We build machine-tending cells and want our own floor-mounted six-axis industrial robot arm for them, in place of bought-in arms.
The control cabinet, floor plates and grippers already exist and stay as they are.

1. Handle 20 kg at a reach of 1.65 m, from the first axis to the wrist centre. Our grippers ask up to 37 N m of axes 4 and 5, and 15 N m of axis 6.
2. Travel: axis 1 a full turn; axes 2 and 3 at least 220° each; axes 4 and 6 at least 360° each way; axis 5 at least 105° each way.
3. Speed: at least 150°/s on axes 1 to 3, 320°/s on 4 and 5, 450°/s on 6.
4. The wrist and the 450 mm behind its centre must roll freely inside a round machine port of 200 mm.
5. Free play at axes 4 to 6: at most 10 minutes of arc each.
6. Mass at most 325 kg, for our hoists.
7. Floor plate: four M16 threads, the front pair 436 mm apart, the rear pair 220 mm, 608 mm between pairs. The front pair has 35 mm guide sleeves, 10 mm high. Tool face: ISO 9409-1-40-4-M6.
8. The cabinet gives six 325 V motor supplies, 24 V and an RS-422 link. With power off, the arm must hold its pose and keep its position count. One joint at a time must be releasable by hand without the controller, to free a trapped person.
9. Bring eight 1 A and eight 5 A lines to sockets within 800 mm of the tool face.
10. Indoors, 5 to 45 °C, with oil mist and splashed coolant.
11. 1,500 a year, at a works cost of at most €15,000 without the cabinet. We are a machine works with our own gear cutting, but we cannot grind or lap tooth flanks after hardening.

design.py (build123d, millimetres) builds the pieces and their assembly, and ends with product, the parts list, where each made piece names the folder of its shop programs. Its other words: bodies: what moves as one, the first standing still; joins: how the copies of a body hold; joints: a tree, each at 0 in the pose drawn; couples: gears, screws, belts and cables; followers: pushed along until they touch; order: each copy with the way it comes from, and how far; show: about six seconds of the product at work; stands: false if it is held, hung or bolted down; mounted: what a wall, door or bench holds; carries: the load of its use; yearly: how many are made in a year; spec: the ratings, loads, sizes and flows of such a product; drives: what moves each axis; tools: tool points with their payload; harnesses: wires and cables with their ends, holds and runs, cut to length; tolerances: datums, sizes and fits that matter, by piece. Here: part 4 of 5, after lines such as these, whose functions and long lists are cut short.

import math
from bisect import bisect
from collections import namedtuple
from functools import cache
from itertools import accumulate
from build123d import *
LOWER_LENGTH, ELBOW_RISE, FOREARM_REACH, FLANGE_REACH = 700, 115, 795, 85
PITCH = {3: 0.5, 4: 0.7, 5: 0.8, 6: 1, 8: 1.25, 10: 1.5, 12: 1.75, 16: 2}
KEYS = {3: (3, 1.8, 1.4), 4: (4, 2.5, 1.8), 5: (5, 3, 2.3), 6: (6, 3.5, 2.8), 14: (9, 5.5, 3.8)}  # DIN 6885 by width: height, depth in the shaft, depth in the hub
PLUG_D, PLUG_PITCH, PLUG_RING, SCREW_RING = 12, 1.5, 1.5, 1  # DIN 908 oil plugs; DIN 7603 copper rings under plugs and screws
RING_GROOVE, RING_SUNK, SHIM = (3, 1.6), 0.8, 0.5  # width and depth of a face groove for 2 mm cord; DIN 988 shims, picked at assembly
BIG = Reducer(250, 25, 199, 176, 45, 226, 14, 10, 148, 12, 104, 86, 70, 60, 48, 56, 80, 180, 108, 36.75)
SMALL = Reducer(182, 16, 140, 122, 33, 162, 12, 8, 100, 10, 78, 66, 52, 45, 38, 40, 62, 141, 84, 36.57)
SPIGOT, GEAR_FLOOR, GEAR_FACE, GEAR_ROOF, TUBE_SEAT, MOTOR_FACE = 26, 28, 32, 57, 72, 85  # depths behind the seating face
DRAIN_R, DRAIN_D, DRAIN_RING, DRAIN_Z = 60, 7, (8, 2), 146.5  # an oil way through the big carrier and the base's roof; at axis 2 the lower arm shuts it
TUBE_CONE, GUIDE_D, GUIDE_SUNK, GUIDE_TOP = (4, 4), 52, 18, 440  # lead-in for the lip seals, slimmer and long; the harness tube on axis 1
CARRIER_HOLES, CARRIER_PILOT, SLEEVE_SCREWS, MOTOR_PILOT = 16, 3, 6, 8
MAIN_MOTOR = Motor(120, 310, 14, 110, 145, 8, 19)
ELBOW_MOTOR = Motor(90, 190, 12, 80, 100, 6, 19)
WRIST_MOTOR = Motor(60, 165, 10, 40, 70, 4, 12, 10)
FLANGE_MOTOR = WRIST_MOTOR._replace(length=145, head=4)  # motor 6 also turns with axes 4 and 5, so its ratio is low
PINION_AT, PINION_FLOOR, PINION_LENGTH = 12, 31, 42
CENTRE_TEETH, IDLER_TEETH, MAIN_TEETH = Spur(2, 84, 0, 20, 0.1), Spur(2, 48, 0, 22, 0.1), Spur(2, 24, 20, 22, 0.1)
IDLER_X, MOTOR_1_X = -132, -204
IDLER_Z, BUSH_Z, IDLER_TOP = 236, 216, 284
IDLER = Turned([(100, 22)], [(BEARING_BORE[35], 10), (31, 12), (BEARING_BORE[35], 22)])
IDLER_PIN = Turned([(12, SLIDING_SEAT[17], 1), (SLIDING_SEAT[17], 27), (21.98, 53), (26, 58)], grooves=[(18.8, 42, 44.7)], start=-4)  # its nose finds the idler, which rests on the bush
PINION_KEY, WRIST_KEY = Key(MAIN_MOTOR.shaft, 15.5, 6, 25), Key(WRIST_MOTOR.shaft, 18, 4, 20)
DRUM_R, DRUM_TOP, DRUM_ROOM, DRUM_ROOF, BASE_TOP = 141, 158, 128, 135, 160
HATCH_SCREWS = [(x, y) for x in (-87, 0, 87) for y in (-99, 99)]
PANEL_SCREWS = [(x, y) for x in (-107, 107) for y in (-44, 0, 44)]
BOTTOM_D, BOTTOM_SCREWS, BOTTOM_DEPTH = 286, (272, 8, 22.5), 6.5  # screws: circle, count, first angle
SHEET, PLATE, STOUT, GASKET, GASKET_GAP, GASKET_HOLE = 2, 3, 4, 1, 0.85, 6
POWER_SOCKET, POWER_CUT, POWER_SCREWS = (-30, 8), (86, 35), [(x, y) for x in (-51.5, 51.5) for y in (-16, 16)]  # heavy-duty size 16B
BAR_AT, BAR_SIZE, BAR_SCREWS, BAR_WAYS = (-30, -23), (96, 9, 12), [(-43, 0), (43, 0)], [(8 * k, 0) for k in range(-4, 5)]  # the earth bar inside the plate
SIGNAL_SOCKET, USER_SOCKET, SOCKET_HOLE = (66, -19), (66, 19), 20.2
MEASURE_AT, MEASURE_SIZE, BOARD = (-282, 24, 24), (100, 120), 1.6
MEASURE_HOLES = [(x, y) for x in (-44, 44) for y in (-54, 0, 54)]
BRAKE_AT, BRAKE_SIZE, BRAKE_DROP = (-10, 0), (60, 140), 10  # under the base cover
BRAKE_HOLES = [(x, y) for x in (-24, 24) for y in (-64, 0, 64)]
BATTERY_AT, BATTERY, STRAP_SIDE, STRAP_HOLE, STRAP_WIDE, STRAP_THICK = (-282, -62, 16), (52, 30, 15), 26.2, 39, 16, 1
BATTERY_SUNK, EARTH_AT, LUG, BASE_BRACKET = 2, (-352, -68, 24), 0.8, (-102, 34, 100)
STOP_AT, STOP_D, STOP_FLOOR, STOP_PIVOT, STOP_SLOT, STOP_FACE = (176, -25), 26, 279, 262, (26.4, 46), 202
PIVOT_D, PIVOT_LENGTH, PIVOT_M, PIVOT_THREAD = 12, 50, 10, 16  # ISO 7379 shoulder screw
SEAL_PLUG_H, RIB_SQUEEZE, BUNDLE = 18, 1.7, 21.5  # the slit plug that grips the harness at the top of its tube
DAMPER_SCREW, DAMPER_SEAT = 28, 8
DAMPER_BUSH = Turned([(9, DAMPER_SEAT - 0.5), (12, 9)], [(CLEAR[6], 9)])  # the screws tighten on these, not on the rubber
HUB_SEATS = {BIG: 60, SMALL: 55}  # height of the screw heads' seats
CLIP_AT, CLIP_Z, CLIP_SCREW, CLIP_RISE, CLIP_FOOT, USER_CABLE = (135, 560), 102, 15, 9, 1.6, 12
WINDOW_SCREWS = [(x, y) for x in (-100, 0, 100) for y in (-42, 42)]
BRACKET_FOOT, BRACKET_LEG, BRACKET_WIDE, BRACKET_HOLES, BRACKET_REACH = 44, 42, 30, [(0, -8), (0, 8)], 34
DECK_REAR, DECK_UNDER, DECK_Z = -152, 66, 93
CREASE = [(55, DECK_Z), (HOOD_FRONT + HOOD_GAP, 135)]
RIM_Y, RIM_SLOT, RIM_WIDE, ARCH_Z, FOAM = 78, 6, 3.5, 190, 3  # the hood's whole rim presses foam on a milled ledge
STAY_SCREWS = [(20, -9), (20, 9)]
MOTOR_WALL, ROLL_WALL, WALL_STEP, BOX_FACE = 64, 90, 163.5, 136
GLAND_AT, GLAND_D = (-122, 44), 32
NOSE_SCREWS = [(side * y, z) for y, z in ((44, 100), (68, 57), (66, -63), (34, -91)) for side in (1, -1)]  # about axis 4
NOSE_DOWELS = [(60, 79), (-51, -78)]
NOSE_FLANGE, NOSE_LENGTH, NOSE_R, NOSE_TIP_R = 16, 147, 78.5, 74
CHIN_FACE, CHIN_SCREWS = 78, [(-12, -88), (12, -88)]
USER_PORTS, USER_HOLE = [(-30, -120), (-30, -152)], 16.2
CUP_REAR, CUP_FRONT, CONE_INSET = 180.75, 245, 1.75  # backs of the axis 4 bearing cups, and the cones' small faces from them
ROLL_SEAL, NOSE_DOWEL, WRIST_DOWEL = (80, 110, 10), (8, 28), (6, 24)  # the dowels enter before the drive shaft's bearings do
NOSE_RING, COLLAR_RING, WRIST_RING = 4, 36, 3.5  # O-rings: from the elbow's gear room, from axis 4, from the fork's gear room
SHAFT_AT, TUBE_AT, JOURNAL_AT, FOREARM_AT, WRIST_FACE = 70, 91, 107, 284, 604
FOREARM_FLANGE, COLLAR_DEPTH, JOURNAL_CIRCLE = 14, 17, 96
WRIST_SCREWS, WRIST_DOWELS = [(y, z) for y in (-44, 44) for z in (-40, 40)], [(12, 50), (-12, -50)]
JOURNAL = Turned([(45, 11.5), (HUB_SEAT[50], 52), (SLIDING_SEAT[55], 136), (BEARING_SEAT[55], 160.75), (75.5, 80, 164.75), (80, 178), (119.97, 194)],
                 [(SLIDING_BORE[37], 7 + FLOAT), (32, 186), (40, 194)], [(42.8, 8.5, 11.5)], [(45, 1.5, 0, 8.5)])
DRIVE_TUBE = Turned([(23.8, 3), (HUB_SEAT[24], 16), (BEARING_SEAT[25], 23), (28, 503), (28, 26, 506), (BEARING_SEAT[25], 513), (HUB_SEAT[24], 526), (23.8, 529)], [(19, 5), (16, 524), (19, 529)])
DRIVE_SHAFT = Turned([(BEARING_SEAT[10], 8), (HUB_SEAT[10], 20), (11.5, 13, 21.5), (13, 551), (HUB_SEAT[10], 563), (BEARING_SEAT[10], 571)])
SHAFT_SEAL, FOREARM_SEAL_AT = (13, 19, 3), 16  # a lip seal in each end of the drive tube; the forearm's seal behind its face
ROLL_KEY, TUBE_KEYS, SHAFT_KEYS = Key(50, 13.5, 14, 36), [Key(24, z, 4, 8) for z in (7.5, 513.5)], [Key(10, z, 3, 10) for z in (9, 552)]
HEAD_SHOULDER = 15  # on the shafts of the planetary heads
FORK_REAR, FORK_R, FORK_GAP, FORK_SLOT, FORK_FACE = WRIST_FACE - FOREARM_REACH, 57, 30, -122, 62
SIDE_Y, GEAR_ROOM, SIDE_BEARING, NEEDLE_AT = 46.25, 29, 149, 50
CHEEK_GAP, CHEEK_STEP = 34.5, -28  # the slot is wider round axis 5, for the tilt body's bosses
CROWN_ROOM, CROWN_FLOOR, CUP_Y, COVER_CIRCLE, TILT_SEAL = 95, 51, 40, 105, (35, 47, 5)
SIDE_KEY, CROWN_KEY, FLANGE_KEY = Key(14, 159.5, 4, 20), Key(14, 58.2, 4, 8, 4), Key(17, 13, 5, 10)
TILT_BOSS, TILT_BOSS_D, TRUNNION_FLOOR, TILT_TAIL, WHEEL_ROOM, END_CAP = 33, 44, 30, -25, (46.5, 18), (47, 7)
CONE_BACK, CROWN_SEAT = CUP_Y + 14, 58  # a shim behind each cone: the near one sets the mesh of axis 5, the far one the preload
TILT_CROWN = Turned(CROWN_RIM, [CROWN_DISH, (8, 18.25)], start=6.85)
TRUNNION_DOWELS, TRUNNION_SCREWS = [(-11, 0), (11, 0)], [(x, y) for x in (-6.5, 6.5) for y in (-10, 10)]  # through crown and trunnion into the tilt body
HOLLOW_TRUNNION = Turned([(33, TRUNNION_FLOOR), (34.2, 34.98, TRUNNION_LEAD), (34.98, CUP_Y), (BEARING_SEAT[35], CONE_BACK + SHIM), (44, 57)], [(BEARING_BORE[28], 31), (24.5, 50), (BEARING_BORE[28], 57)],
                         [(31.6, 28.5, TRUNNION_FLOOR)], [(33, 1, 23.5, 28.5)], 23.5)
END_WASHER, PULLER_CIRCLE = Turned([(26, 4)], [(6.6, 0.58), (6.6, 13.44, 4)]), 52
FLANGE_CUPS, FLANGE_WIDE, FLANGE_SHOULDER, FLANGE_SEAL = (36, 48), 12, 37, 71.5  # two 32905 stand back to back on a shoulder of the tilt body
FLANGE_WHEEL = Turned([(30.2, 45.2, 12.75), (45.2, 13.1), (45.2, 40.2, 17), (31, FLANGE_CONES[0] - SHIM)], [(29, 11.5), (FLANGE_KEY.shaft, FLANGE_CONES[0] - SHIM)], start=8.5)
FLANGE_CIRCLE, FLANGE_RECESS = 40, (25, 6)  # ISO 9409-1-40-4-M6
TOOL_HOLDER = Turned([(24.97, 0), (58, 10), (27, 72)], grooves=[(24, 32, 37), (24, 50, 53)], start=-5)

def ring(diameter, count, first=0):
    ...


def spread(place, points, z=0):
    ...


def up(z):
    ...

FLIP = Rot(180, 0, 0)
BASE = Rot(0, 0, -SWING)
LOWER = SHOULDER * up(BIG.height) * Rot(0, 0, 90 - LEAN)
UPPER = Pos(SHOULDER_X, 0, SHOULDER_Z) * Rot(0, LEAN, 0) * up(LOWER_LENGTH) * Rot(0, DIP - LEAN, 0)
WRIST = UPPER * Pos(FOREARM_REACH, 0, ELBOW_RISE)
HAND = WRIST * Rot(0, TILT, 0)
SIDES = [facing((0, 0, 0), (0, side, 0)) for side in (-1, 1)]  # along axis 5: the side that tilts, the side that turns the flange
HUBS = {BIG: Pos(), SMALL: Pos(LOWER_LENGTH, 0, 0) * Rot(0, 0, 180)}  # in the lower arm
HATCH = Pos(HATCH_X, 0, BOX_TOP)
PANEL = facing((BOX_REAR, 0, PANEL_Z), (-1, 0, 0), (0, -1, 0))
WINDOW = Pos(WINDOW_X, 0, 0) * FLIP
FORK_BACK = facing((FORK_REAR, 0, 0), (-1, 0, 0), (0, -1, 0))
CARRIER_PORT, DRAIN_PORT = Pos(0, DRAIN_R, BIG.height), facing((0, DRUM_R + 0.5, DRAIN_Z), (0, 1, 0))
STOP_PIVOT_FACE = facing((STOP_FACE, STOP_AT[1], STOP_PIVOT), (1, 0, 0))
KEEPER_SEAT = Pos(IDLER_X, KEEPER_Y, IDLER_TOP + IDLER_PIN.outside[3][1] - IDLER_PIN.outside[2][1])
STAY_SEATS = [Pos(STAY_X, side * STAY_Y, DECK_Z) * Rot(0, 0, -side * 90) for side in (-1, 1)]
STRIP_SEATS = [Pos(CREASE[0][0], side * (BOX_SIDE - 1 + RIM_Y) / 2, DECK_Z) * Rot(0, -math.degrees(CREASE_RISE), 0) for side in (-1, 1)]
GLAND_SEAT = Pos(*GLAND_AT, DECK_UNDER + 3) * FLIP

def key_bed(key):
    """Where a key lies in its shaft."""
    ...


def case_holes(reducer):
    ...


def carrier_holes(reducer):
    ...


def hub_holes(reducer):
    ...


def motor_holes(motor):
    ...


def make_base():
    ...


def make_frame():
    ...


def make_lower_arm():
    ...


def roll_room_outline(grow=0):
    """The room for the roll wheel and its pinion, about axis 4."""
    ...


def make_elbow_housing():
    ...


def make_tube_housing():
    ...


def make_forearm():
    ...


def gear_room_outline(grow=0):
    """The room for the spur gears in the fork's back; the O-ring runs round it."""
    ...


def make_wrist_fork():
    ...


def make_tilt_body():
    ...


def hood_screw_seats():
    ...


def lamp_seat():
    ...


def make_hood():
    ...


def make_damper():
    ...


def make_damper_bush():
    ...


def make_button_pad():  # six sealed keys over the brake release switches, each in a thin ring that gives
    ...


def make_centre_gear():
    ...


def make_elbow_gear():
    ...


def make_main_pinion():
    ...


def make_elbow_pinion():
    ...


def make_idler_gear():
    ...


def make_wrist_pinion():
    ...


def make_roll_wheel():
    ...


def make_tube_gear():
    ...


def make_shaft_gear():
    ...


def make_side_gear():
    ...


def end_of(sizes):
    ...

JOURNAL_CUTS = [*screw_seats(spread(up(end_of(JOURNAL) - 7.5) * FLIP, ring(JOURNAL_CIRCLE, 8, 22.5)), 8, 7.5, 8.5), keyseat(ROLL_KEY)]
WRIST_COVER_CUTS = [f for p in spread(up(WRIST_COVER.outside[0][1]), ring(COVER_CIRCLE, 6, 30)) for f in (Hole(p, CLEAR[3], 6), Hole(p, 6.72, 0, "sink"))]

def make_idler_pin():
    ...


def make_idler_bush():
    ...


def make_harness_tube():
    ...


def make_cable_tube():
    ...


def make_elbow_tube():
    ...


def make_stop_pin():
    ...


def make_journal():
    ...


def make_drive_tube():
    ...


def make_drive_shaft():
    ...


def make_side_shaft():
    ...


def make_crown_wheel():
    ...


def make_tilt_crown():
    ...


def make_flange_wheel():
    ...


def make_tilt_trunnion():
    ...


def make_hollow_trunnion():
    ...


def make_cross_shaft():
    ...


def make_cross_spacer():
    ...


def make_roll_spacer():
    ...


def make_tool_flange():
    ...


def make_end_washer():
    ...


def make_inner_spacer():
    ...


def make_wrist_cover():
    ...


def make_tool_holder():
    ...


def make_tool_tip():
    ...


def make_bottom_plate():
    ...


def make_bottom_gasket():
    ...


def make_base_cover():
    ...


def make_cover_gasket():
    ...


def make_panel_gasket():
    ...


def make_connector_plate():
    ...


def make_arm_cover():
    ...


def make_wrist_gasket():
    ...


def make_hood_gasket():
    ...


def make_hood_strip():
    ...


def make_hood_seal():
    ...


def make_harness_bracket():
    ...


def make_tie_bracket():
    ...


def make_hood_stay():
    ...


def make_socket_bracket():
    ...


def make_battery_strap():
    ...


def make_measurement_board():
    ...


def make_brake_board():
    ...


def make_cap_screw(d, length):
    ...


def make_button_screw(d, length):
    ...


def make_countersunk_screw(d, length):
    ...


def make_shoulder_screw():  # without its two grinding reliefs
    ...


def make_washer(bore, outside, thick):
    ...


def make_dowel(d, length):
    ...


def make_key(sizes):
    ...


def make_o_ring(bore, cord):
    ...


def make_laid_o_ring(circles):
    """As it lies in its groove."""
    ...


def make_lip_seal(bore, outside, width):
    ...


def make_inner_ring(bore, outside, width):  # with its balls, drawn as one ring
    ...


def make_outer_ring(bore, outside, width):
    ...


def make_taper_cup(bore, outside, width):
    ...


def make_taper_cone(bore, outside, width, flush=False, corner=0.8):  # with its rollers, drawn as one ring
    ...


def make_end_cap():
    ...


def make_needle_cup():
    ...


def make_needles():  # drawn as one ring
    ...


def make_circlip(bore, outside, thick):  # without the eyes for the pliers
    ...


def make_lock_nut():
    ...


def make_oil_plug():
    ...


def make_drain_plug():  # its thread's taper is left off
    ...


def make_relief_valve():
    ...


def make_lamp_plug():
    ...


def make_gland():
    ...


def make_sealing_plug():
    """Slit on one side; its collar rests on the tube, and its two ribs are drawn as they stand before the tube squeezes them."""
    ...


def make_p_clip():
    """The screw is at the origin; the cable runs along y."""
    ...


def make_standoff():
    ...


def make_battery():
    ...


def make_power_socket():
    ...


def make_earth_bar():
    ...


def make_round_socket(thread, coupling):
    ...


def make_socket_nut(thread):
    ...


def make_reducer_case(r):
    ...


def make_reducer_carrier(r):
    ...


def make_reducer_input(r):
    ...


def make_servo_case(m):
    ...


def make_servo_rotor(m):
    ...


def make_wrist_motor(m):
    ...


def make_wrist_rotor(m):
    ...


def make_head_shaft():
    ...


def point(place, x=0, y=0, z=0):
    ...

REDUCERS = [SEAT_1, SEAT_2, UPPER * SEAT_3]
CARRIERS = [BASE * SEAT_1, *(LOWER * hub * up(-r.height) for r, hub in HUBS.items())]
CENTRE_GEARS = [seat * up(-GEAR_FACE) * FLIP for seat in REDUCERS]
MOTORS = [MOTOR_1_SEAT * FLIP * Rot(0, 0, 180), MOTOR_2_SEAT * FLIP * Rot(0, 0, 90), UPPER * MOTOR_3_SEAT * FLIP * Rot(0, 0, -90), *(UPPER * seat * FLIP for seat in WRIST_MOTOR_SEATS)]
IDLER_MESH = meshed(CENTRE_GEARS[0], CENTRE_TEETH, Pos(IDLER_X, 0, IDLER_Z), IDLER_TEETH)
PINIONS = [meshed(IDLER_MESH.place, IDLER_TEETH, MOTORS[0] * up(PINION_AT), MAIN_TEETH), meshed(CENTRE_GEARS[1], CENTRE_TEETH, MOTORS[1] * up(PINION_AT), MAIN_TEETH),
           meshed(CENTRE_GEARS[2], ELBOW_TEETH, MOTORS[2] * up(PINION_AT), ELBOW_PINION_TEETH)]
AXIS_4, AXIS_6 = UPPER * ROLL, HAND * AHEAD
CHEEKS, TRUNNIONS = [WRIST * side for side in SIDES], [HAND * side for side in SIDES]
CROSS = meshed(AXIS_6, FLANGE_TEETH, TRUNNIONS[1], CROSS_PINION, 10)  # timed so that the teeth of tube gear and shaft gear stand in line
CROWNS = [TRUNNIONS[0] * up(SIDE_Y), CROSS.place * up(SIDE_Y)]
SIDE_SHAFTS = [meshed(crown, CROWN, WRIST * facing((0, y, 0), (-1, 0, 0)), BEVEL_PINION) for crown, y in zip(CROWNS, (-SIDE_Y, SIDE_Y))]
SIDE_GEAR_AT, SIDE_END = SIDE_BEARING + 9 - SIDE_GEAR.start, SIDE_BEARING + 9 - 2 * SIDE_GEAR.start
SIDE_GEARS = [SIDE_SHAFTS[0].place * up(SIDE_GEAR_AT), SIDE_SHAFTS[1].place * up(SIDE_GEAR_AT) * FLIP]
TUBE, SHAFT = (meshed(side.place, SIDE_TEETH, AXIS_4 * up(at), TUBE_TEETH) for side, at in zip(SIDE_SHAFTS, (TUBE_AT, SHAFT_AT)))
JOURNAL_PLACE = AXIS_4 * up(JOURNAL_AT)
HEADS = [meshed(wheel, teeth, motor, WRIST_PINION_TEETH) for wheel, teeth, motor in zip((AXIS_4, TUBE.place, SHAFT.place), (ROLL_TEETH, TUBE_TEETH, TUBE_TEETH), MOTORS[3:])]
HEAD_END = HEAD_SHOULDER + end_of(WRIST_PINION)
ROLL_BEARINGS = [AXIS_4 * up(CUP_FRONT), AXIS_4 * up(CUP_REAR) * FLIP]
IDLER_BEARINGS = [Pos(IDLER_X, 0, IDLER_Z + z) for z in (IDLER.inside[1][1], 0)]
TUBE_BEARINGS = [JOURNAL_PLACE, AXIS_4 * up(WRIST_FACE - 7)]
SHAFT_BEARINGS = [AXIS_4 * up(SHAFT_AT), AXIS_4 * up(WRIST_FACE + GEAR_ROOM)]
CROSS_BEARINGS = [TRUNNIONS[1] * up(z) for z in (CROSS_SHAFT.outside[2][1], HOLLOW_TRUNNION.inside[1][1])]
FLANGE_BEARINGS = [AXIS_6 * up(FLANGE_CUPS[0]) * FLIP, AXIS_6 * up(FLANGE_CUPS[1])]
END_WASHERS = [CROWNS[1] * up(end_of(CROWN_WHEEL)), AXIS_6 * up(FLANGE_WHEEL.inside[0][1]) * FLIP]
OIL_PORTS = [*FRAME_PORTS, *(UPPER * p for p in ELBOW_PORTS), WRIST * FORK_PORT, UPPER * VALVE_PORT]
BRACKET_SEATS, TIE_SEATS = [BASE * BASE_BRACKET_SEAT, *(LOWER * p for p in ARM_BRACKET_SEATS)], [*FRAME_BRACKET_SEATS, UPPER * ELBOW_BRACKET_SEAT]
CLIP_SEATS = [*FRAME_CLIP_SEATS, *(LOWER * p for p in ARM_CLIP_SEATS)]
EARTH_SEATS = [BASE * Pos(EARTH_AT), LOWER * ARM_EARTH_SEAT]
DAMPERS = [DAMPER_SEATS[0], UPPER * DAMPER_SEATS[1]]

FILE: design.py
DAMPER_SCREWS = [seat * Pos(DAMPER_SCREW, 0) for seat in DAMPERS]
COVER, SOCKET_PLATE = BASE * HATCH * up(GASKET_GAP), BASE * PANEL * up(GASKET_GAP)
EARTH_BAR = SOCKET_PLATE * Pos(*BAR_AT) * Rot(0, 180, 0)
BRAKE_BOARD, MEASURE_BOARD = COVER * Pos(*BRAKE_AT, -BRAKE_DROP - BOARD), BASE * Pos(MEASURE_AT)
BOTTOM = BASE * up(BOTTOM_DEPTH - GASKET_GAP) * FLIP
CHIN = AXIS_4 * up(BOX_FACE + CHIN_FACE)
TOOL = AXIS_6 * up(FLANGE_REACH)
HOOD_SEATS = [UPPER * p for p in hood_screw_seats()]

if __name__ == "__main__":
    centre_gear_, main_pinion, wrist_pinion, tube_gear, shaft_gear, side_gear = make_centre_gear(), make_main_pinion(), make_wrist_pinion(), make_tube_gear(), make_shaft_gear(), make_side_gear()
    side_shaft, cable_tube, damper = make_side_shaft(), make_cable_tube(), make_damper()
    bracket, tie_bracket, oil_plug, damper_bush = make_harness_bracket(), make_tie_bracket(), make_oil_plug(), make_damper_bush()
    assembly = Compound(children=[
        BASE * make_base(),  # Base-1
        BOTTOM * up(-GASKET_GAP) * make_bottom_gasket(),  # Bottom gasket-1
        BOTTOM * make_bottom_plate(),  # Bottom plate-1
        *[p * make_button_screw(5, 10) for p in spread(BOTTOM, ring(*BOTTOM_SCREWS), SHEET)],  # Bottom screw
        BASE * PANEL * make_panel_gasket(),  # Panel gasket-1
        SOCKET_PLATE * make_connector_plate(),  # Connector plate-1
        *[p * make_button_screw(5, 12) for p in spread(SOCKET_PLATE, PANEL_SCREWS, STOUT)],  # Panel screw
        SOCKET_PLATE * Pos(*POWER_SOCKET, STOUT) * make_power_socket(),  # Power socket-1
        *[p * make_cap_screw(4, 8) for p in spread(SOCKET_PLATE * Pos(*POWER_SOCKET), POWER_SCREWS, STOUT + 4)],  # Socket screw
        SOCKET_PLATE * Pos(*SIGNAL_SOCKET, STOUT) * make_round_socket(20, 23),  # Round socket-1
        SOCKET_PLATE * Pos(*USER_SOCKET, STOUT) * make_round_socket(20, 23),  # User socket-1
        EARTH_BAR * make_earth_bar(),  # Earth bar-1
        *[p * make_cap_screw(4, 16) for p in spread(EARTH_BAR, BAR_SCREWS, BAR_SIZE[2])],  # Bar screw
        *[p * make_socket_nut(20) for p in spread(SOCKET_PLATE, [SIGNAL_SOCKET, USER_SOCKET], -4)],  # Socket nut
        MEASURE_BOARD * make_measurement_board(),  # Measurement board-1
        *[p * make_button_screw(3, 8) for p in spread(MEASURE_BOARD, MEASURE_HOLES, BOARD)],  # Board screw
        *[p * up(LUG) * make_button_screw(5, 10) for p in EARTH_SEATS],  # Earth screw
        BASE * Pos(BATTERY_AT) * up(-BATTERY_SUNK) * make_battery(),  # Battery-1
        BASE * Pos(BATTERY_AT) * make_battery_strap(),  # Battery strap-1
        *[p * make_button_screw(4, 8) for p in spread(BASE * Pos(BATTERY_AT), ring(2 * STRAP_HOLE, 2), STRAP_THICK)],  # Strap screw
        BASE * HATCH * make_cover_gasket(),  # Cover gasket-1
        COVER * make_base_cover(),  # Base cover-1
        *[p * make_button_screw(5, 12) for p in spread(COVER, HATCH_SCREWS, PLATE)],  # Cover screw
        COVER * Pos(*BRAKE_AT) * make_button_pad(),  # Button pad-1
        *[p * make_standoff() for p in spread(BRAKE_BOARD, BRAKE_HOLES, BOARD)],  # Standoff
        *[p * make_washer(3.2, 7, SHIM) for p in spread(COVER * Pos(*BRAKE_AT), BRAKE_HOLES, PLATE)],  # Standoff seal
        *[p * make_button_screw(3, 8) for p in spread(COVER * Pos(*BRAKE_AT), BRAKE_HOLES, PLATE + SHIM)],  # Standoff screw
        *[p * make_button_screw(3, 6) for p in spread(BRAKE_BOARD * FLIP, BRAKE_HOLES)],  # Brake board screw
        BRAKE_BOARD * make_brake_board(),  # Brake board-1

        make_frame(),  # Frame-1
        Pos(*STOP_AT, STOP_PIVOT) * make_stop_pin(),  # Stop pin-1
        STOP_PIVOT_FACE * make_shoulder_screw(),  # Pivot screw-1
        IDLER_MESH.place * make_idler_gear(),  # Idler gear-1
        *[p * make_outer_ring(17, 35, 10) for p in IDLER_BEARINGS],  # Idler bearing outer
        *[p * make_inner_ring(17, 35, 10) for p in IDLER_BEARINGS],  # Idler bearing inner
        Pos(IDLER_X, 0, IDLER_Z + IDLER.inside[0][1]) * make_washer(17.1, 24, 2),  # Idler shim-1
        Pos(IDLER_X, 0, IDLER_TOP - IDLER_PIN.outside[2][1]) * make_idler_pin(),  # Idler pin-1
        Pos(IDLER_X, 0, BUSH_Z) * make_idler_bush(),  # Idler bush-1
        *[Pos(IDLER_X, 0, z) * make_o_ring(18.4, 2) for z in (IDLER_TOP - 9.65, BUSH_Z + 5.35)],  # Idler O-ring
        Pos(IDLER_X, 0, BUSH_Z) * FLIP * make_washer(8.2, 12, SCREW_RING),  # Idler ring-1
        Pos(IDLER_X, 0, BUSH_Z - SCREW_RING) * FLIP * make_cap_screw(8, 30),  # Idler screw-1
        KEEPER_SEAT * make_washer(6.6, 22, 2),  # Keeper washer-1
        KEEPER_SEAT * up(2) * make_button_screw(6, 12),  # Keeper screw-1
        *[p * make_reducer_case(BIG) for p in REDUCERS[:2]],  # Main reducer case
        *[p * make_reducer_carrier(BIG) for p in CARRIERS[:2]],  # Main reducer carrier
        *[p * make_reducer_input(BIG) for p in REDUCERS[:2]],  # Main reducer input
        *[p * up(-8) * make_o_ring(BIG.spigot - 5.4, 3) for p in REDUCERS[:2]],  # Main reducer O-ring
        *[p * up(BIG.height - 3) * FLIP * make_lip_seal(BIG.tube, BIG.seal, 8) for p in CARRIERS[:2]],  # Main tube seal
        *[p * cable_tube for p in REDUCERS[:2]],  # Cable tube
        make_harness_tube(),  # Harness tube-1
        up(GUIDE_TOP - SEAL_PLUG_H) * make_sealing_plug(),  # Sealing plug-1
        *[p * CARRIER_PORT * up(-RING_SUNK) * make_o_ring(*DRAIN_RING) for p in CARRIERS[:2]],  # Drain O-ring
        BASE * DRAIN_PORT * up(-0.5) * make_drain_plug(),  # Drain plug-1
        *[p * make_cap_screw(10, 40) for seat in REDUCERS[:2] for p in spread(seat, case_holes(BIG), BIG.thick)],  # Case screw
        *[p * make_cap_screw(12, 45) for p in spread(BASE * up(DRUM_ROOF + 2) * FLIP, carrier_holes(BIG))],  # Base screw
        *[p * centre_gear_ for p in CENTRE_GEARS[:2]],  # Centre gear
        *[p * make_cap_screw(6, 25) for gear, r in zip(CENTRE_GEARS, (BIG, BIG, SMALL)) for p in spread(gear, ring(r.sleeve_circle, SLEEVE_SCREWS), CENTRE_TEETH.width - 7)],  # Gear screw
        *[p * make_servo_case(MAIN_MOTOR) for p in MOTORS[:2]],  # Main motor
        *[m.place * up(-PINION_AT) * make_servo_rotor(MAIN_MOTOR) for m in PINIONS[:2]],  # Main rotor
        *[p * up(3.65) * make_o_ring(MAIN_MOTOR.pilot - 4.5, 2.5) for p in MOTORS[:2]],  # Main motor O-ring
        *[p * make_cap_screw(8, 30) for motor in MOTORS[:2] for p in spread(motor * FLIP, motor_holes(MAIN_MOTOR), MAIN_MOTOR.flange)],  # Main motor screw
        *[m.place * main_pinion for m in PINIONS[:2]],  # Main pinion
        *[m.place * up(-PINION_AT) * key_bed(PINION_KEY) * make_key(PINION_KEY) for m in PINIONS],  # Pinion key
        *[m.place * up(PINION_FLOOR) * make_washer(6.6, 22, 2) for m in PINIONS],  # Pinion washer
        *[m.place * up(PINION_FLOOR + 2) * make_cap_screw(6, 16) for m in PINIONS],  # Pinion screw
        *[p * damper for p in DAMPERS],  # Damper
        *[p * damper_bush for p in DAMPER_SCREWS],  # Damper bush
        *[p * up(end_of(DAMPER_BUSH)) * make_button_screw(6, 20) for p in DAMPER_SCREWS],  # Damper screw

        LOWER * make_lower_arm(),  # Lower arm-1
        *[p * make_cap_screw(12, 80) for p in spread(LOWER * HUBS[BIG], hub_holes(BIG), HUB_SEATS[BIG])],  # Shoulder screw
        *[p * make_cap_screw(10, 70) for p in spread(LOWER * HUBS[SMALL], hub_holes(SMALL), HUB_SEATS[SMALL])],  # Elbow screw

        LOWER * WINDOW * make_arm_cover(),  # Arm cover-1
        *[p * make_button_screw(5, 10) for p in spread(LOWER * WINDOW, WINDOW_SCREWS, SHEET)],  # Arm cover screw

        UPPER * make_elbow_housing(),  # Elbow housing-1
        REDUCERS[2] * make_reducer_case(SMALL),  # Elbow reducer case-1
        CARRIERS[2] * make_reducer_carrier(SMALL),  # Elbow reducer carrier-1
        REDUCERS[2] * make_reducer_input(SMALL),  # Elbow reducer input-1
        REDUCERS[2] * up(-8) * make_o_ring(SMALL.spigot - 5.4, 3),  # Elbow reducer O-ring-1
        CARRIERS[2] * up(SMALL.height - 3) * FLIP * make_lip_seal(SMALL.tube, SMALL.seal, 8),  # Elbow tube seal-1
        REDUCERS[2] * make_elbow_tube(),  # Elbow tube-1
        *[p * make_cap_screw(8, 30) for p in spread(REDUCERS[2], case_holes(SMALL), SMALL.thick)],  # Elbow case screw
        CENTRE_GEARS[2] * make_elbow_gear(),  # Elbow gear-1
        MOTORS[2] * make_servo_case(ELBOW_MOTOR),  # Elbow motor-1
        PINIONS[2].place * up(-PINION_AT) * make_servo_rotor(ELBOW_MOTOR),  # Elbow rotor-1
        MOTORS[2] * up(3.65) * make_o_ring(ELBOW_MOTOR.pilot - 4.5, 2.5),  # Elbow motor O-ring-1
        *[p * make_cap_screw(6, 25) for p in spread(MOTORS[2] * FLIP, motor_holes(ELBOW_MOTOR), ELBOW_MOTOR.flange)],  # Elbow motor screw
        PINIONS[2].place * make_elbow_pinion(),  # Elbow pinion-1
        *[p * make_wrist_motor(WRIST_MOTOR) for p in MOTORS[3:5]],  # Wrist motor
        *[p * make_wrist_rotor(WRIST_MOTOR) for p in MOTORS[3:5]],  # Wrist rotor
        *[m.place * make_head_shaft() for m in HEADS[:2]],  # Planet carrier
        MOTORS[5] * make_wrist_motor(FLANGE_MOTOR),  # Flange motor-1
        MOTORS[5] * make_wrist_rotor(FLANGE_MOTOR),  # Flange rotor-1
        HEADS[2].place * make_head_shaft(),  # Flange planet carrier-1
        *[p * up(4.35) * make_o_ring(WRIST_MOTOR.pilot - 3.6, 2) for p in MOTORS[3:]],  # Wrist motor O-ring
        *[p * make_cap_screw(4, 16) for motor in MOTORS[3:] for p in spread(motor * FLIP, motor_holes(WRIST_MOTOR), WRIST_MOTOR.flange)],  # Wrist motor screw
        *[m.place * up(HEAD_END) * FLIP * wrist_pinion for m in HEADS[:2]],  # Wrist pinion
        HEADS[2].place * up(HEAD_SHOULDER) * wrist_pinion,  # Wrist pinion-3
        *[m.place * key_bed(WRIST_KEY) * make_key(WRIST_KEY) for m in HEADS],  # Wrist key
        *[m.place * up(HEAD_END) * make_washer(4.3, 16, 1.2) for m in HEADS],  # Wrist pinion washer
        *[m.place * up(HEAD_END + 1.2) * make_button_screw(4, 10) for m in HEADS],  # Wrist pinion screw
        *[UPPER * p * make_hood_stay() for p in STAY_SEATS],  # Hood stay
        *[UPPER * p * make_button_screw(5, 12) for seat in STAY_SEATS for p in spread(seat, STAY_SCREWS, STOUT)],  # Stay screw
        UPPER * GLAND_SEAT * make_gland(),  # Harness gland-1
        UPPER * up(DECK_Z) * make_hood_gasket(),  # Hood gasket-1
        *[UPPER * p * make_hood_strip() for p in STRIP_SEATS],  # Hood strip
        AXIS_4 * up(CREASE[1][0] - FOAM) * make_hood_seal(),  # Hood seal-1
        UPPER * make_hood(),  # Hood-1
        *[p * make_button_screw(4, 8) for p in HOOD_SEATS],  # Hood screw
        UPPER * lamp_seat() * make_lamp_plug(),  # Lamp plug-1

        AXIS_4 * up(BOX_FACE) * make_tube_housing(),  # Tube housing-1
        AXIS_4 * up(BOX_FACE + RING_SUNK) * make_laid_o_ring(roll_room_outline(NOSE_RING)),  # Nose O-ring-1
        *[p * make_cap_screw(8, 30) for p in spread(AXIS_4, NOSE_SCREWS, BOX_FACE + NOSE_FLANGE - 2)],  # Nose screw
        *[p * make_dowel(*NOSE_DOWEL) for p in spread(AXIS_4, NOSE_DOWELS, BOX_FACE - 12)],  # Nose dowel
        CHIN * make_socket_bracket(),  # Socket bracket-1
        *[p * make_cap_screw(6, 16) for p in spread(CHIN, CHIN_SCREWS, STOUT)],  # Chin screw
        *[p * FLIP * make_round_socket(16, 17) for p in spread(CHIN, USER_PORTS)],  # Tool socket
        *[p * make_socket_nut(16) for p in spread(CHIN, USER_PORTS, STOUT)],  # Tool socket nut
        *[p * make_taper_cup(55, 100, 22.75) for p in ROLL_BEARINGS],  # Roll bearing outer
        *[p * make_taper_cone(55, 100, 22.75) for p in ROLL_BEARINGS],  # Roll bearing inner
        AXIS_4 * up(BOX_FACE + NOSE_LENGTH - 1) * FLIP * make_lip_seal(*ROLL_SEAL),  # Roll seal-1
        JOURNAL_PLACE * make_journal(),  # Journal-1
        AXIS_4 * up(CUP_REAR - CONE_INSET) * make_roll_spacer(),  # Roll spacer-1
        JOURNAL_PLACE * key_bed(ROLL_KEY) * make_key(ROLL_KEY),  # Roll key-1
        JOURNAL_PLACE * up(11) * make_roll_wheel(),  # Roll wheel-1
        JOURNAL_PLACE * up(1) * make_lock_nut(),  # Lock nut-1
        AXIS_4 * up(FOREARM_AT) * make_forearm(),  # Forearm-1
        AXIS_4 * up(FOREARM_AT + COLLAR_DEPTH + RING_SUNK) * make_o_ring(2 * COLLAR_RING - 2, 2),  # Collar O-ring-1
        *[JOURNAL_PLACE * hole.place * make_cap_screw(8, 20) for hole in JOURNAL_CUTS[:-1:2]],  # Journal screw
        JOURNAL_PLACE * up(end_of(JOURNAL) - 1) * FLIP * make_lip_seal(28, 40, 7),  # Journal seal-1
        AXIS_4 * up(WRIST_FACE - FOREARM_SEAL_AT) * make_lip_seal(28, 35, 4),  # Forearm seal-1
        TUBE.place * make_drive_tube(),  # Drive tube-1
        *[p * make_outer_ring(25, 37, 7) for p in TUBE_BEARINGS],  # Tube bearing outer
        *[p * make_inner_ring(25, 37, 7) for p in TUBE_BEARINGS],  # Tube bearing inner
        TUBE.place * up(DRIVE_TUBE.outside[0][1]) * tube_gear,  # Tube gear-1
        TUBE.place * up(DRIVE_TUBE.outside[-2][1]) * FLIP * tube_gear,  # Tube gear-2
        *[TUBE.place * key_bed(key) * make_key(key) for key in TUBE_KEYS],  # Tube key
        SHAFT.place * make_drive_shaft(),  # Drive shaft-1
        *[TUBE.place * p * make_lip_seal(*SHAFT_SEAL) for p in (up(DRIVE_TUBE.inside[0][1]) * FLIP, up(DRIVE_TUBE.inside[1][1]))],  # Shaft seal
        *[SHAFT.place * key_bed(key) * make_key(key) for key in SHAFT_KEYS],  # Shaft key
        *[p * make_outer_ring(10, 26, 8) for p in SHAFT_BEARINGS],  # Shaft bearing outer
        *[p * make_inner_ring(10, 26, 8) for p in SHAFT_BEARINGS],  # Shaft bearing inner
        SHAFT.place * up(DRIVE_SHAFT.outside[1][1]) * FLIP * shaft_gear,  # Shaft gear-1
        SHAFT.place * up(DRIVE_SHAFT.outside[3][1]) * shaft_gear,  # Shaft gear-2

        WRIST * make_wrist_fork(),  # Wrist fork-1
        WRIST * FORK_BACK * up(-RING_SUNK) * make_laid_o_ring(gear_room_outline(WRIST_RING)),  # Wrist O-ring-1
        *[p * make_cap_screw(8, 30) for p in spread(WRIST * FORK_BACK, WRIST_SCREWS, FOREARM_FLANGE - 2)],  # Wrist screw
        *[p * make_dowel(*WRIST_DOWEL) for p in spread(AXIS_4, WRIST_DOWELS, WRIST_FACE - 8)],  # Wrist dowel
        *[m.place * side_shaft for m in SIDE_SHAFTS],  # Side shaft
        *[m.place * up(NEEDLE_AT) * make_needle_cup() for m in SIDE_SHAFTS],  # Needle bearing outer
        *[m.place * up(NEEDLE_AT) * make_needles() for m in SIDE_SHAFTS],  # Needle bearing inner
        *[m.place * up(SIDE_BEARING) * make_outer_ring(15, 32, 9) for m in SIDE_SHAFTS],  # Side bearing outer
        *[m.place * up(SIDE_BEARING) * make_inner_ring(15, 32, 9) for m in SIDE_SHAFTS],  # Side bearing inner
        *[m.place * up(SIDE_BEARING + 9.05) * make_circlip(27.5, 33.7, 1.2) for m in SIDE_SHAFTS],  # Side circlip
        *[m.place * key_bed(SIDE_KEY) * make_key(SIDE_KEY) for m in SIDE_SHAFTS],  # Side key
        *[p * side_gear for p in SIDE_GEARS],  # Side gear
        *[m.place * up(SIDE_END) * make_washer(6.4, 18, 1.6) for m in SIDE_SHAFTS],  # Side washer
        *[m.place * up(SIDE_END + 1.6) * make_button_screw(6, 12) for m in SIDE_SHAFTS],  # Side screw
        *[p * up(CHEEK_GAP) * make_lip_seal(*TILT_SEAL) for p in CHEEKS],  # Tilt seal
        *[p * up(CUP_Y) * make_taper_cup(35, 55, 14) for p in CHEEKS],  # Tilt bearing outer
        *[p * up(CUP_Y) * make_taper_cone(35, 55, 14) for p in CHEEKS],  # Tilt bearing inner
        HAND * make_tilt_body(),  # Tilt body-1
        TRUNNIONS[0] * make_tilt_trunnion(),  # Tilt trunnion-1
        *[p * make_dowel(8, 40) for p in spread(CROWNS[0], TRUNNION_DOWELS, end_of(TILT_CROWN) - 40)],  # Trunnion dowel
        *[p * up(CONE_BACK) * make_washer(35.1, 45, SHIM) for p in TRUNNIONS],  # Tilt shim
        CROWNS[0] * make_tilt_crown(),  # Tilt crown-1
        *[p * make_cap_screw(6, 45) for p in spread(CROWNS[0], TRUNNION_SCREWS, end_of(TILT_CROWN))],  # Crown screw
        TRUNNIONS[1] * make_hollow_trunnion(),  # Hollow trunnion-1
        *[p * make_outer_ring(15, 28, 7) for p in CROSS_BEARINGS],  # Cross bearing outer
        *[p * make_inner_ring(15, 28, 7) for p in CROSS_BEARINGS],  # Cross bearing inner
        CROSS.place * up(HOLLOW_TRUNNION.inside[0][1]) * make_cross_spacer(),  # Cross spacer-1
        CROSS.place * make_cross_shaft(),  # Cross shaft-1
        CROSS.place * up(end_of(HOLLOW_TRUNNION)) * make_washer(14.1, 20, 2 * SHIM),  # Crown shim-1
        CROSS.place * key_bed(CROWN_KEY) * make_key(CROWN_KEY),  # Crown key-1
        CROWNS[1] * make_crown_wheel(),  # Crown wheel-1
        *[p * make_end_washer() for p in END_WASHERS],  # End washer
        *[p * up(end_of(END_WASHER)) * make_countersunk_screw(6, 16) for p in END_WASHERS],  # End screw
        *[p * up(FORK_FACE) * make_wrist_gasket() for p in CHEEKS],  # Wrist gasket
        *[p * up(FORK_FACE + GASKET_GAP) * make_wrist_cover() for p in CHEEKS],  # Wrist cover
        *[p * up(FORK_FACE + GASKET_GAP) * hole.place * make_countersunk_screw(3, 12) for p in CHEEKS for hole in WRIST_COVER_CUTS[::2]],  # Wrist cover screw
        *[p * make_taper_cup(25, 42, FLANGE_WIDE) for p in FLANGE_BEARINGS],  # Flange bearing outer
        *[p * make_taper_cone(25, 42, FLANGE_WIDE, flush=True, corner=0.3) for p in FLANGE_BEARINGS],  # Flange bearing inner
        AXIS_6 * up(FLANGE_CUPS[0]) * make_inner_spacer(),  # Inner spacer-1
        AXIS_6 * up(FLANGE_SEAL) * FLIP * make_lip_seal(30, 42, 7),  # Flange seal-1
        AXIS_6 * make_tool_flange(),  # Tool flange-1
        AXIS_6 * up(end_of(FLANGE_WHEEL)) * make_washer(17.1, 30, SHIM),  # Wheel shim-1
        AXIS_6 * key_bed(FLANGE_KEY) * make_key(FLANGE_KEY),  # Flange key-1
        AXIS_6 * make_flange_wheel(),  # Flange wheel-1
        AXIS_6 * up(TILT_TAIL) * make_end_cap(),  # End cap-1
        TOOL * Pos(FLANGE_CIRCLE / 2, 0, -7) * make_dowel(6, 12),  # Tool dowel-1
        TOOL * make_tool_holder(),  # Tool holder-1
        *[p * make_cap_screw(6, 20) for p in spread(TOOL, ring(FLANGE_CIRCLE, 4, 45), TOOL_HOLDER.outside[1][1])],  # Tool screw
        TOOL * up(end_of(TOOL_HOLDER)) * make_tool_tip(),  # Tool tip-1

        *[p * make_washer(12.2, 16, PLUG_RING) for p in OIL_PORTS],  # Sealing ring
        *[p * up(PLUG_RING) * oil_plug for p in OIL_PORTS[:-1]],  # Oil plug
        OIL_PORTS[-1] * up(PLUG_RING) * make_relief_valve(),  # Relief valve-1
        *[p * Pos(-BRACKET_REACH, 0) * bracket for p in BRACKET_SEATS],  # Harness bracket
        *[p * make_button_screw(5, 10) for seat in BRACKET_SEATS for p in spread(seat, BRACKET_HOLES, SHEET)],  # Bracket screw
        *[p * Pos(-BRACKET_REACH, 0) * tie_bracket for p in TIE_SEATS],  # Tie bracket
        *[p * make_button_screw(5, 12) for seat in TIE_SEATS for p in spread(seat, BRACKET_HOLES, PLATE)],  # Tie screw
        *[p * make_p_clip() for p in CLIP_SEATS],  # Cable clip
        *[p * up(CLIP_FOOT) * make_button_screw(6, 8) for p in CLIP_SEATS],  # Clip screw
    ])


# ================================================================ the product
def run(name, last, first=1):
    return [f"{name}-{k}" for k in range(first, last + 1)]


def nth(k, *names):
    return [f"{name}-{k}" for name in names]


def made(material, finish, *names):
    return {name: {"folder": name.lower().replace(" ", "_"), "material": material, "finish": finish} for name in names}


def thread(place, d, length, pitch=0, male=False):
    return {"male": male, "d": d, "pitch": pitch or PITCH[d], "from": point(place), "to": point(place, z=-length)}


def unit(name, material, finish, grams, threads=(), **more):
    return {"bought": name, "material": material, "finish": finish, "grams": grams, **({"threads": list(threads)} if threads else {}), **more}


def bearing(name, bought, grams, outer=0.5):
    return {f"{name} bearing {part}": unit(bought, "bearing steel 100Cr6", "ground steel", grams * share) for part, share in (("outer", outer), ("inner", 1 - outer))}


def standard(bought, *names, finish="blackened steel"):
    return {name: {"bought": bought, "finish": finish} for name in names}


def rubber(name, grams):
    return unit(name, "rubber NBR", "black rubber", grams)


def keys(named):
    sizes = {name: (key.width, KEYS[key.width][0], key.length) for name, key in named.items()}
    return {f"{name} key": unit(f"parallel key DIN6885 A {b} x {h} x {long}, steel C45", "steel C45", "bright steel", round(0.0074 * b * h * long, 1)) for name, (b, h, long) in sizes.items()}


WHITE = "#e4e4dc paint"
GEAR_STEEL, SHAFT_STEEL = "case-hardening steel 16MnCr5", "alloy steel 42CrMo4"


def reducer_pieces(name, r, bought, grams):
    holes = [thread(p, r.carrier_m, 2 * r.carrier_m) for p in spread(up(r.height), carrier_holes(r))]
    sleeve = [thread(p, 6, 15) for p in spread(up(-GEAR_FACE) * FLIP, ring(r.sleeve_circle, SLEEVE_SCREWS))]
    return {f"{name} reducer case": unit(bought, SHAFT_STEEL, WHITE, 0.38 * grams), f"{name} reducer carrier": unit(bought, SHAFT_STEEL, "ground steel", 0.52 * grams, holes),
            f"{name} reducer input": unit(bought, SHAFT_STEEL, "ground steel", 0.1 * grams, sleeve)}


def servo_pieces(name, bought, grams):
    end = thread(up(PINION_AT + PINION_FLOOR - 0.5), 6, 16)
    return {f"{name} motor": unit(bought, "aluminium 6063-T6", WHITE, 0.72 * grams), f"{name} rotor": unit(bought, "steel C45", "ground steel", 0.28 * grams, [end])}


GEARED = "AC servo motor 230 V 400 W, 1.27 N m, 5000 rpm, with resolver, thermistor, 24 V brake and planetary gearbox 10 to 1"
SMALL_GEARED = "AC servo motor 230 V 200 W, 0.64 N m, 5000 rpm, with resolver, thermistor, 24 V brake of 0.7 N m and planetary gearbox 4 to 1"
pieces = {
    **made("ductile iron", WHITE, "Base", "Frame", "Lower arm", "Tilt body"),
    **made("aluminium A356", WHITE, "Elbow housing", "Tube housing", "Forearm", "Wrist fork"),
    **made("aluminium 6061-T6", WHITE, "Wrist cover"), **made("aluminium 6061-T6", "aluminium", "Harness tube"),
    **made("PC-ABS", "#e4e4dc plastic", "Hood"),
    **made(GEAR_STEEL, "ground steel", "Centre gear", "Elbow gear", "Main pinion", "Elbow pinion", "Idler gear", "Wrist pinion", "Roll wheel", "Tube gear", "Shaft gear", "Side gear",
           "Side shaft", "Tilt crown", "Crown wheel", "Cross shaft", "Flange wheel"),
    **made(SHAFT_STEEL, "bright steel", "Journal", "Drive tube", "Drive shaft", "Tilt trunnion", "Hollow trunnion", "Tool flange", "Idler pin"),
    **made(SHAFT_STEEL, "zinc steel", "Stop pin"),
    **made("steel C45", "bright steel", "Idler bush", "Cable tube", "Elbow tube", "End washer", "Inner spacer", "Cross spacer", "Roll spacer"),
    **made("steel C45", "zinc steel", "Damper bush"),
    **made("steel C45", "blackened steel", "Tool holder", "Tool tip"),
    **made("steel DC01", WHITE, "Base cover", "Arm cover", "Socket bracket"),
    **made("steel DC01", "zinc steel", "Bottom plate", "Connector plate", "Harness bracket", "Tie bracket", "Hood stay", "Battery strap"),
    **made("rubber NBR", "black rubber", "Damper", "Button pad", "Cover gasket", "Panel gasket", "Bottom gasket", "Wrist gasket"),
    **made("foam", "light grey foam", "Hood gasket", "Hood strip", "Hood seal"),
    **made("FR4", "green", "Measurement board", "Brake board"),
    **reducer_pieces("Main", BIG, "hollow cycloidal reducer size 120 with main bearings and output seal, 36.75 to 1, 1176 N m", 19500),
    **reducer_pieces("Elbow", SMALL, "hollow cycloidal reducer size 35 with main bearings and output seal, 36.57 to 1, 343 N m", 8500),
    **servo_pieces("Main", "AC servo motor 230 V 3.7 kW, 11.8 N m, 4000 rpm at most, with resolver, thermistor and 24 V brake", 14000),
    **servo_pieces("Elbow", "AC servo motor 230 V 1.3 kW, 4 N m, 4500 rpm, with resolver, thermistor and 24 V brake", 5200),
    "Wrist motor": unit(GEARED, "aluminium 6063-T6", "black paint", 1800), "Flange motor": unit(SMALL_GEARED, "aluminium 6063-T6", "black paint", 1500),
    "Wrist rotor": unit(GEARED, "steel C45", "ground steel", 400), "Flange rotor": unit(SMALL_GEARED, "steel C45", "ground steel", 300),
    **{name: unit(bought, SHAFT_STEEL, "ground steel", 350, [thread(up(HEAD_END - 0.3), 4, 10)]) for name, bought in (("Planet carrier", GEARED), ("Flange planet carrier", SMALL_GEARED))},
    **bearing("Idler", "ball bearing 6003, 17 x 35 x 10", 39), **bearing("Tube", "ball bearing 6805, 25 x 37 x 7", 22), **bearing("Shaft", "ball bearing 6000, 10 x 26 x 8", 19),
    **bearing("Side", "ball bearing 6002, 15 x 32 x 9", 30),
    **bearing("Cross", "angular contact ball bearing 71902, 15 x 28 x 7, matched for light preload", 15), **bearing("Flange", "taper roller bearing 32905, 25 x 42 x 12", 64, 0.34),
    **bearing("Roll", "taper roller bearing 30211, 55 x 100 x 22.75", 700, 0.36), **bearing("Tilt", "taper roller bearing 32907, 35 x 55 x 14", 120, 0.32),
    **bearing("Needle", "needle roller bearing NK 17/16, 17 x 25 x 16", 26, 0.68),
    "Main tube seal": rubber("rotary shaft seal 60 x 80 x 8, type A, nbr", 36), "Elbow tube seal": rubber("rotary shaft seal 45 x 62 x 8, type A, nbr", 24),
    "Roll seal": rubber("rotary shaft seal 80 x 110 x 10, type A, nbr", 85), "Tilt seal": rubber("rotary shaft seal 35 x 47 x 5, type A, nbr", 9),
    "Flange seal": rubber("rotary shaft seal 30 x 42 x 7, type A, nbr", 10), "Journal seal": rubber("rotary shaft seal 28 x 40 x 7, type A, nbr", 9),
    "Forearm seal": rubber("slim rotary shaft seal 28 x 35 x 4, nbr", 3), "Shaft seal": rubber("slim rotary shaft seal 13 x 19 x 3, nbr", 1),
    "End cap": rubber("sealing end cap VK 47 x 7, nbr", 14), "Drain O-ring": rubber("O-ring 8 x 2, nbr", 0.1),
    "Main reducer O-ring": rubber("O-ring 193 x 3, nbr", 5), "Elbow reducer O-ring": rubber("O-ring 134 x 3, nbr", 4), "Main motor O-ring": rubber("O-ring 105 x 2.5, nbr", 2),
    "Elbow motor O-ring": rubber("O-ring 75 x 2.5, nbr", 1.5), "Wrist motor O-ring": rubber("O-ring 36 x 2, nbr", 0.5), "Idler O-ring": rubber("O-ring 18 x 2, nbr", 0.3),
    "Nose O-ring": rubber("O-ring 163 x 2, nbr", 2), "Collar O-ring": rubber("O-ring 70 x 2, nbr", 0.9), "Wrist O-ring": rubber("O-ring 106 x 2, nbr", 1.3),
    "Sealing plug": rubber("slit rubber cable grommet for a 48 mm bore and a 22 mm bundle, nbr", 30),
    **standard("ISO4762 M12x80", "Shoulder screw"), **standard("ISO4762 M12x45", "Base screw"), **standard("ISO4762 M10x70", "Elbow screw"),
    **standard("ISO4762 M10x40", "Case screw", finish="zinc steel"), **standard("ISO4762 M8x30", "Elbow case screw", "Nose screw", finish="zinc steel"),
    **standard("ISO4762 M8x30", "Idler screw", "Main motor screw", "Wrist screw"), **standard("ISO4762 M8x20", "Journal screw"),
    **standard("ISO4762 M6x45", "Crown screw"), **standard("ISO4762 M6x25", "Gear screw", "Elbow motor screw"), **standard("ISO4762 M6x20", "Tool screw"),
    **standard("ISO4762 M6x16", "Chin screw", "Pinion screw"), **standard("ISO4762 M4x16", "Wrist motor screw"), **standard("ISO4762 M4x8", "Socket screw"),
    **standard("ISO4762 M4x16", "Bar screw", finish="zinc steel"),
    **standard("ISO10642 M6x16", "End screw"), **standard("ISO10642 M3x12", "Wrist cover screw", finish="zinc steel"),
    **standard("ISO7380 M6x12", "Side screw", "Keeper screw"), **standard("ISO7380 M4x10", "Wrist pinion screw"), **standard("ISO7380 M6x20", "Damper screw"),
    **standard("ISO7380 M6x8", "Clip screw", finish="zinc steel"), **standard("ISO7380 M5x12", "Panel screw", "Cover screw", "Stay screw", "Tie screw", finish="zinc steel"),
    **standard("ISO7380 M5x10", "Bottom screw", "Arm cover screw", "Bracket screw", "Earth screw", finish="zinc steel"), **standard("ISO7380 M4x8", "Strap screw", "Hood screw", finish="zinc steel"),
    **standard("ISO7380 M3x8", "Board screw", "Standoff screw", finish="zinc steel"), **standard("ISO7380 M3x6", "Brake board screw", finish="zinc steel"),
    **standard("ISO2338 8x28", "Nose dowel", finish="ground steel"), **standard("ISO2338 8x40", "Trunnion dowel", finish="ground steel"), **standard("ISO2338 6x24", "Wrist dowel", finish="ground steel"),
    **standard("ISO2338 6x12", "Tool dowel", finish="ground steel"),
    "Pivot screw": unit("socket shoulder bolt ISO 7379, shoulder 12 x 50, thread M10", SHAFT_STEEL, "blackened steel", 70, [thread(up(-PIVOT_LENGTH), PIVOT_M, PIVOT_THREAD, male=True)]),
    **keys({"Pinion": PINION_KEY, "Wrist": WRIST_KEY, "Roll": ROLL_KEY, "Tube": TUBE_KEYS[0], "Shaft": SHAFT_KEYS[0], "Side": SIDE_KEY, "Crown": CROWN_KEY, "Flange": FLANGE_KEY}),
    **dict.fromkeys(("Pinion washer", "Keeper washer"), unit("large washer ISO 7094 6.6 x 22 x 2", "mild steel S235", "zinc steel", 5.4)),
    "Side washer": unit("large washer 6.4 x 18 x 1.6", "mild steel S235", "zinc steel", 2.8), "Wrist pinion washer": unit("large washer 4.3 x 16 x 1.2", "mild steel S235", "zinc steel", 1.8),
    **{name: unit(f"shim ring {size}, steel, DIN 988", "steel DC01", "bright steel", grams)
       for name, size, grams in (("Crown shim", "14 x 20 x 1", 1.3), ("Idler shim", "17 x 24 x 2", 3.5), ("Tilt shim", "35 x 45 x 0.5", 2.5))},
    "Wheel shim": unit("precision shim ring 17 x 30 x 0.5, steel", "steel DC01", "bright steel", 1.9),
    "Side circlip": unit("bore circlip DIN 472 32 x 1.2", "spring steel", "blackened steel", 2.2, flexible=True),
    "Lock nut": unit("self-locking shaft nut KM9, M45 x 1.5", "steel C45", "blackened steel", 120, [thread(up(10), 45, 10, 1.5)]),
    "Oil plug": unit("screw plug DIN908 M12x1.5, steel, hexagon socket 6", "mild steel S235", "zinc steel", 13.4, [thread(Pos(), PLUG_D, 12, PLUG_PITCH, True)]),
    "Drain plug": unit("taper screw plug DIN906 M10x1, steel, hexagon socket 5", "mild steel S235", "zinc steel", 4, [thread(Pos(), 10, 8, 1, True)]),
    "Standoff seal": unit("nylon sealing washer 3.2 x 7 x 0.5", "PA6", "white plastic", 0.02),
    "Earth bar": unit("earth terminal bar, 9 ways of 10 mm2", "brass C360", "brass", 75),
    "Relief valve": unit("gearbox breather with relief valve 0.3 bar, M12x1.5", "brass C360", "brass", 18, [thread(Pos(), PLUG_D, 12, PLUG_PITCH, True)]),
    **{name: unit(f"sealing ring DIN 7603 {size}", "copper", "copper", grams)
       for name, size, grams in (("Sealing ring", "12 x 16 x 1.5", 1.1), ("Idler ring", "8 x 12 x 1", 0.5))},
    "Lamp plug": unit("snap-in blanking plug for a 16 mm hole", "PA6", "grey plastic", 1.4),
    "Harness gland": unit("cable gland M32 x 1.5", "PA6", "black plastic", 35, [thread(Pos(), GLAND_D, 10, 1.5, True)]),
    "Cable clip": unit("cushioned cable clamp for 12 mm, one M6 screw", "steel DC01", "zinc steel", 12),
    "Standoff": unit("hexagon standoff M3 x 10, tapped through", "brass C360", "brass", 1.6, [thread(up(BRAKE_DROP), 3, BRAKE_DROP)]),
    "Battery": unit("primary lithium battery pack 3.6 V 5 Ah, two AA cells with fuse and leads", "PVC", "blue plastic", 42),
    "Power socket": unit("heavy-duty bulkhead socket size 16B, 32 contacts and earth, 500 V 16 A", "aluminium A380", "grey paint", 210),
    **{name: unit(f"M23 panel socket, {insert}", "brass C360", "nickel", 45, [thread(Pos(), 20, 13, 1.5, True)])
       for name, insert in (("Round socket", "12 contacts"), ("User socket", "9 contacts, coded 20 degrees"))},  # neither takes the other's plug
    "Socket nut": unit("lock nut M20 x 1.5", "brass C360", "nickel", 6, [thread(up(4), 20, 4, 1.5)]),
    "Tool socket": unit("M17 bulkhead feed-through socket", "brass C360", "nickel", 38, [thread(Pos(), 16, 13, 1.5, True)]),
    "Tool socket nut": unit("lock nut M16 x 1.5", "brass C360", "nickel", 4.5, [thread(up(4), 16, 4, 1.5)]),
}
pieces["Hollow trunnion"]["threads"] = [thread(up(HOLLOW_TRUNNION.threads[0][3]), 33, 5, 1, True)]
pieces["Tilt body"]["threads"] = [thread(SIDES[1] * up(TRUNNION_FLOOR), 33, 8.5, 1)]
pieces["Tool tip"]["threads"] = [thread(up(-3.5), 12, 14.5, male=True)]
pieces["Tool holder"]["threads"] = [thread(up(end_of(TOOL_HOLDER)), 12, 21)]

PINION_PARTS, HEAD_PARTS = ("Pinion key", "Pinion washer", "Pinion screw"), ("Wrist key", "Wrist pinion", "Wrist pinion washer", "Wrist pinion screw")
SIDE_PARTS = ("Side shaft", "Needle bearing inner", "Side bearing inner", "Side key", "Side gear", "Side washer", "Side screw")
GEAR_MOTORS = [*(nth(k, "Wrist motor", "Wrist rotor", "Planet carrier") for k in (1, 2)), nth(1, "Flange motor", "Flange rotor", "Flange planet carrier")]


def both(*names):
    return [*nth(1, *names), *nth(2, *names)]


bodies = {
    "base": ["Base-1"],
    "frame": [*nth(1, "Frame", "Pivot screw", "Idler pin", "Idler bush", "Idler shim", "Idler ring", "Idler screw", "Keeper washer", "Keeper screw", "Harness tube", "Sealing plug", "Damper", "Damper bush", "Damper screw"),
              *run("Case screw", 28), *run("Main motor screw", 8),
              *both("Idler bearing inner", "Idler O-ring", "Main reducer case", "Main reducer O-ring", "Cable tube", "Main motor", "Main motor O-ring", "Tie bracket", "Cable clip", "Clip screw"),
              *run("Sealing ring", 4), *run("Oil plug", 4), *run("Tie screw", 4)],
    "lower arm": [*nth(1, "Lower arm", "Arm cover", "Elbow reducer carrier", "Elbow tube seal"), *nth(2, "Main reducer carrier", "Main tube seal", "Drain O-ring", "Earth screw"), *run("Shoulder screw", 10),
                  *run("Elbow screw", 10), *run("Arm cover screw", 6), *run("Harness bracket", 3, 2), *run("Bracket screw", 6, 3), *run("Cable clip", 4, 3), *run("Clip screw", 4, 3)],
    "elbow": [*nth(1, "Elbow housing", "Elbow reducer case", "Elbow reducer O-ring", "Elbow tube", "Elbow motor", "Elbow motor O-ring", "Harness gland", "Hood gasket", "Hood seal", "Hood", "Lamp plug", "Flange motor",
                   "Tube housing", "Nose O-ring", "Socket bracket", "Roll seal", "Shaft bearing outer", "Relief valve"), *run("Elbow case screw", 12), *run("Elbow motor screw", 4),
              *run("Wrist motor O-ring", 3), *run("Wrist motor screw", 12), *run("Stay screw", 4), *run("Hood screw", 6), *run("Nose screw", 8),
              *both("Wrist motor", "Hood stay", "Hood strip", "Nose dowel", "Chin screw", "Tool socket", "Tool socket nut", "Roll bearing outer"), *nth(2, "Damper", "Damper bush", "Damper screw"),
              *run("Sealing ring", 8, 5), "Sealing ring-10", *run("Oil plug", 8, 5), "Tie bracket-3", *run("Tie screw", 6, 5)],
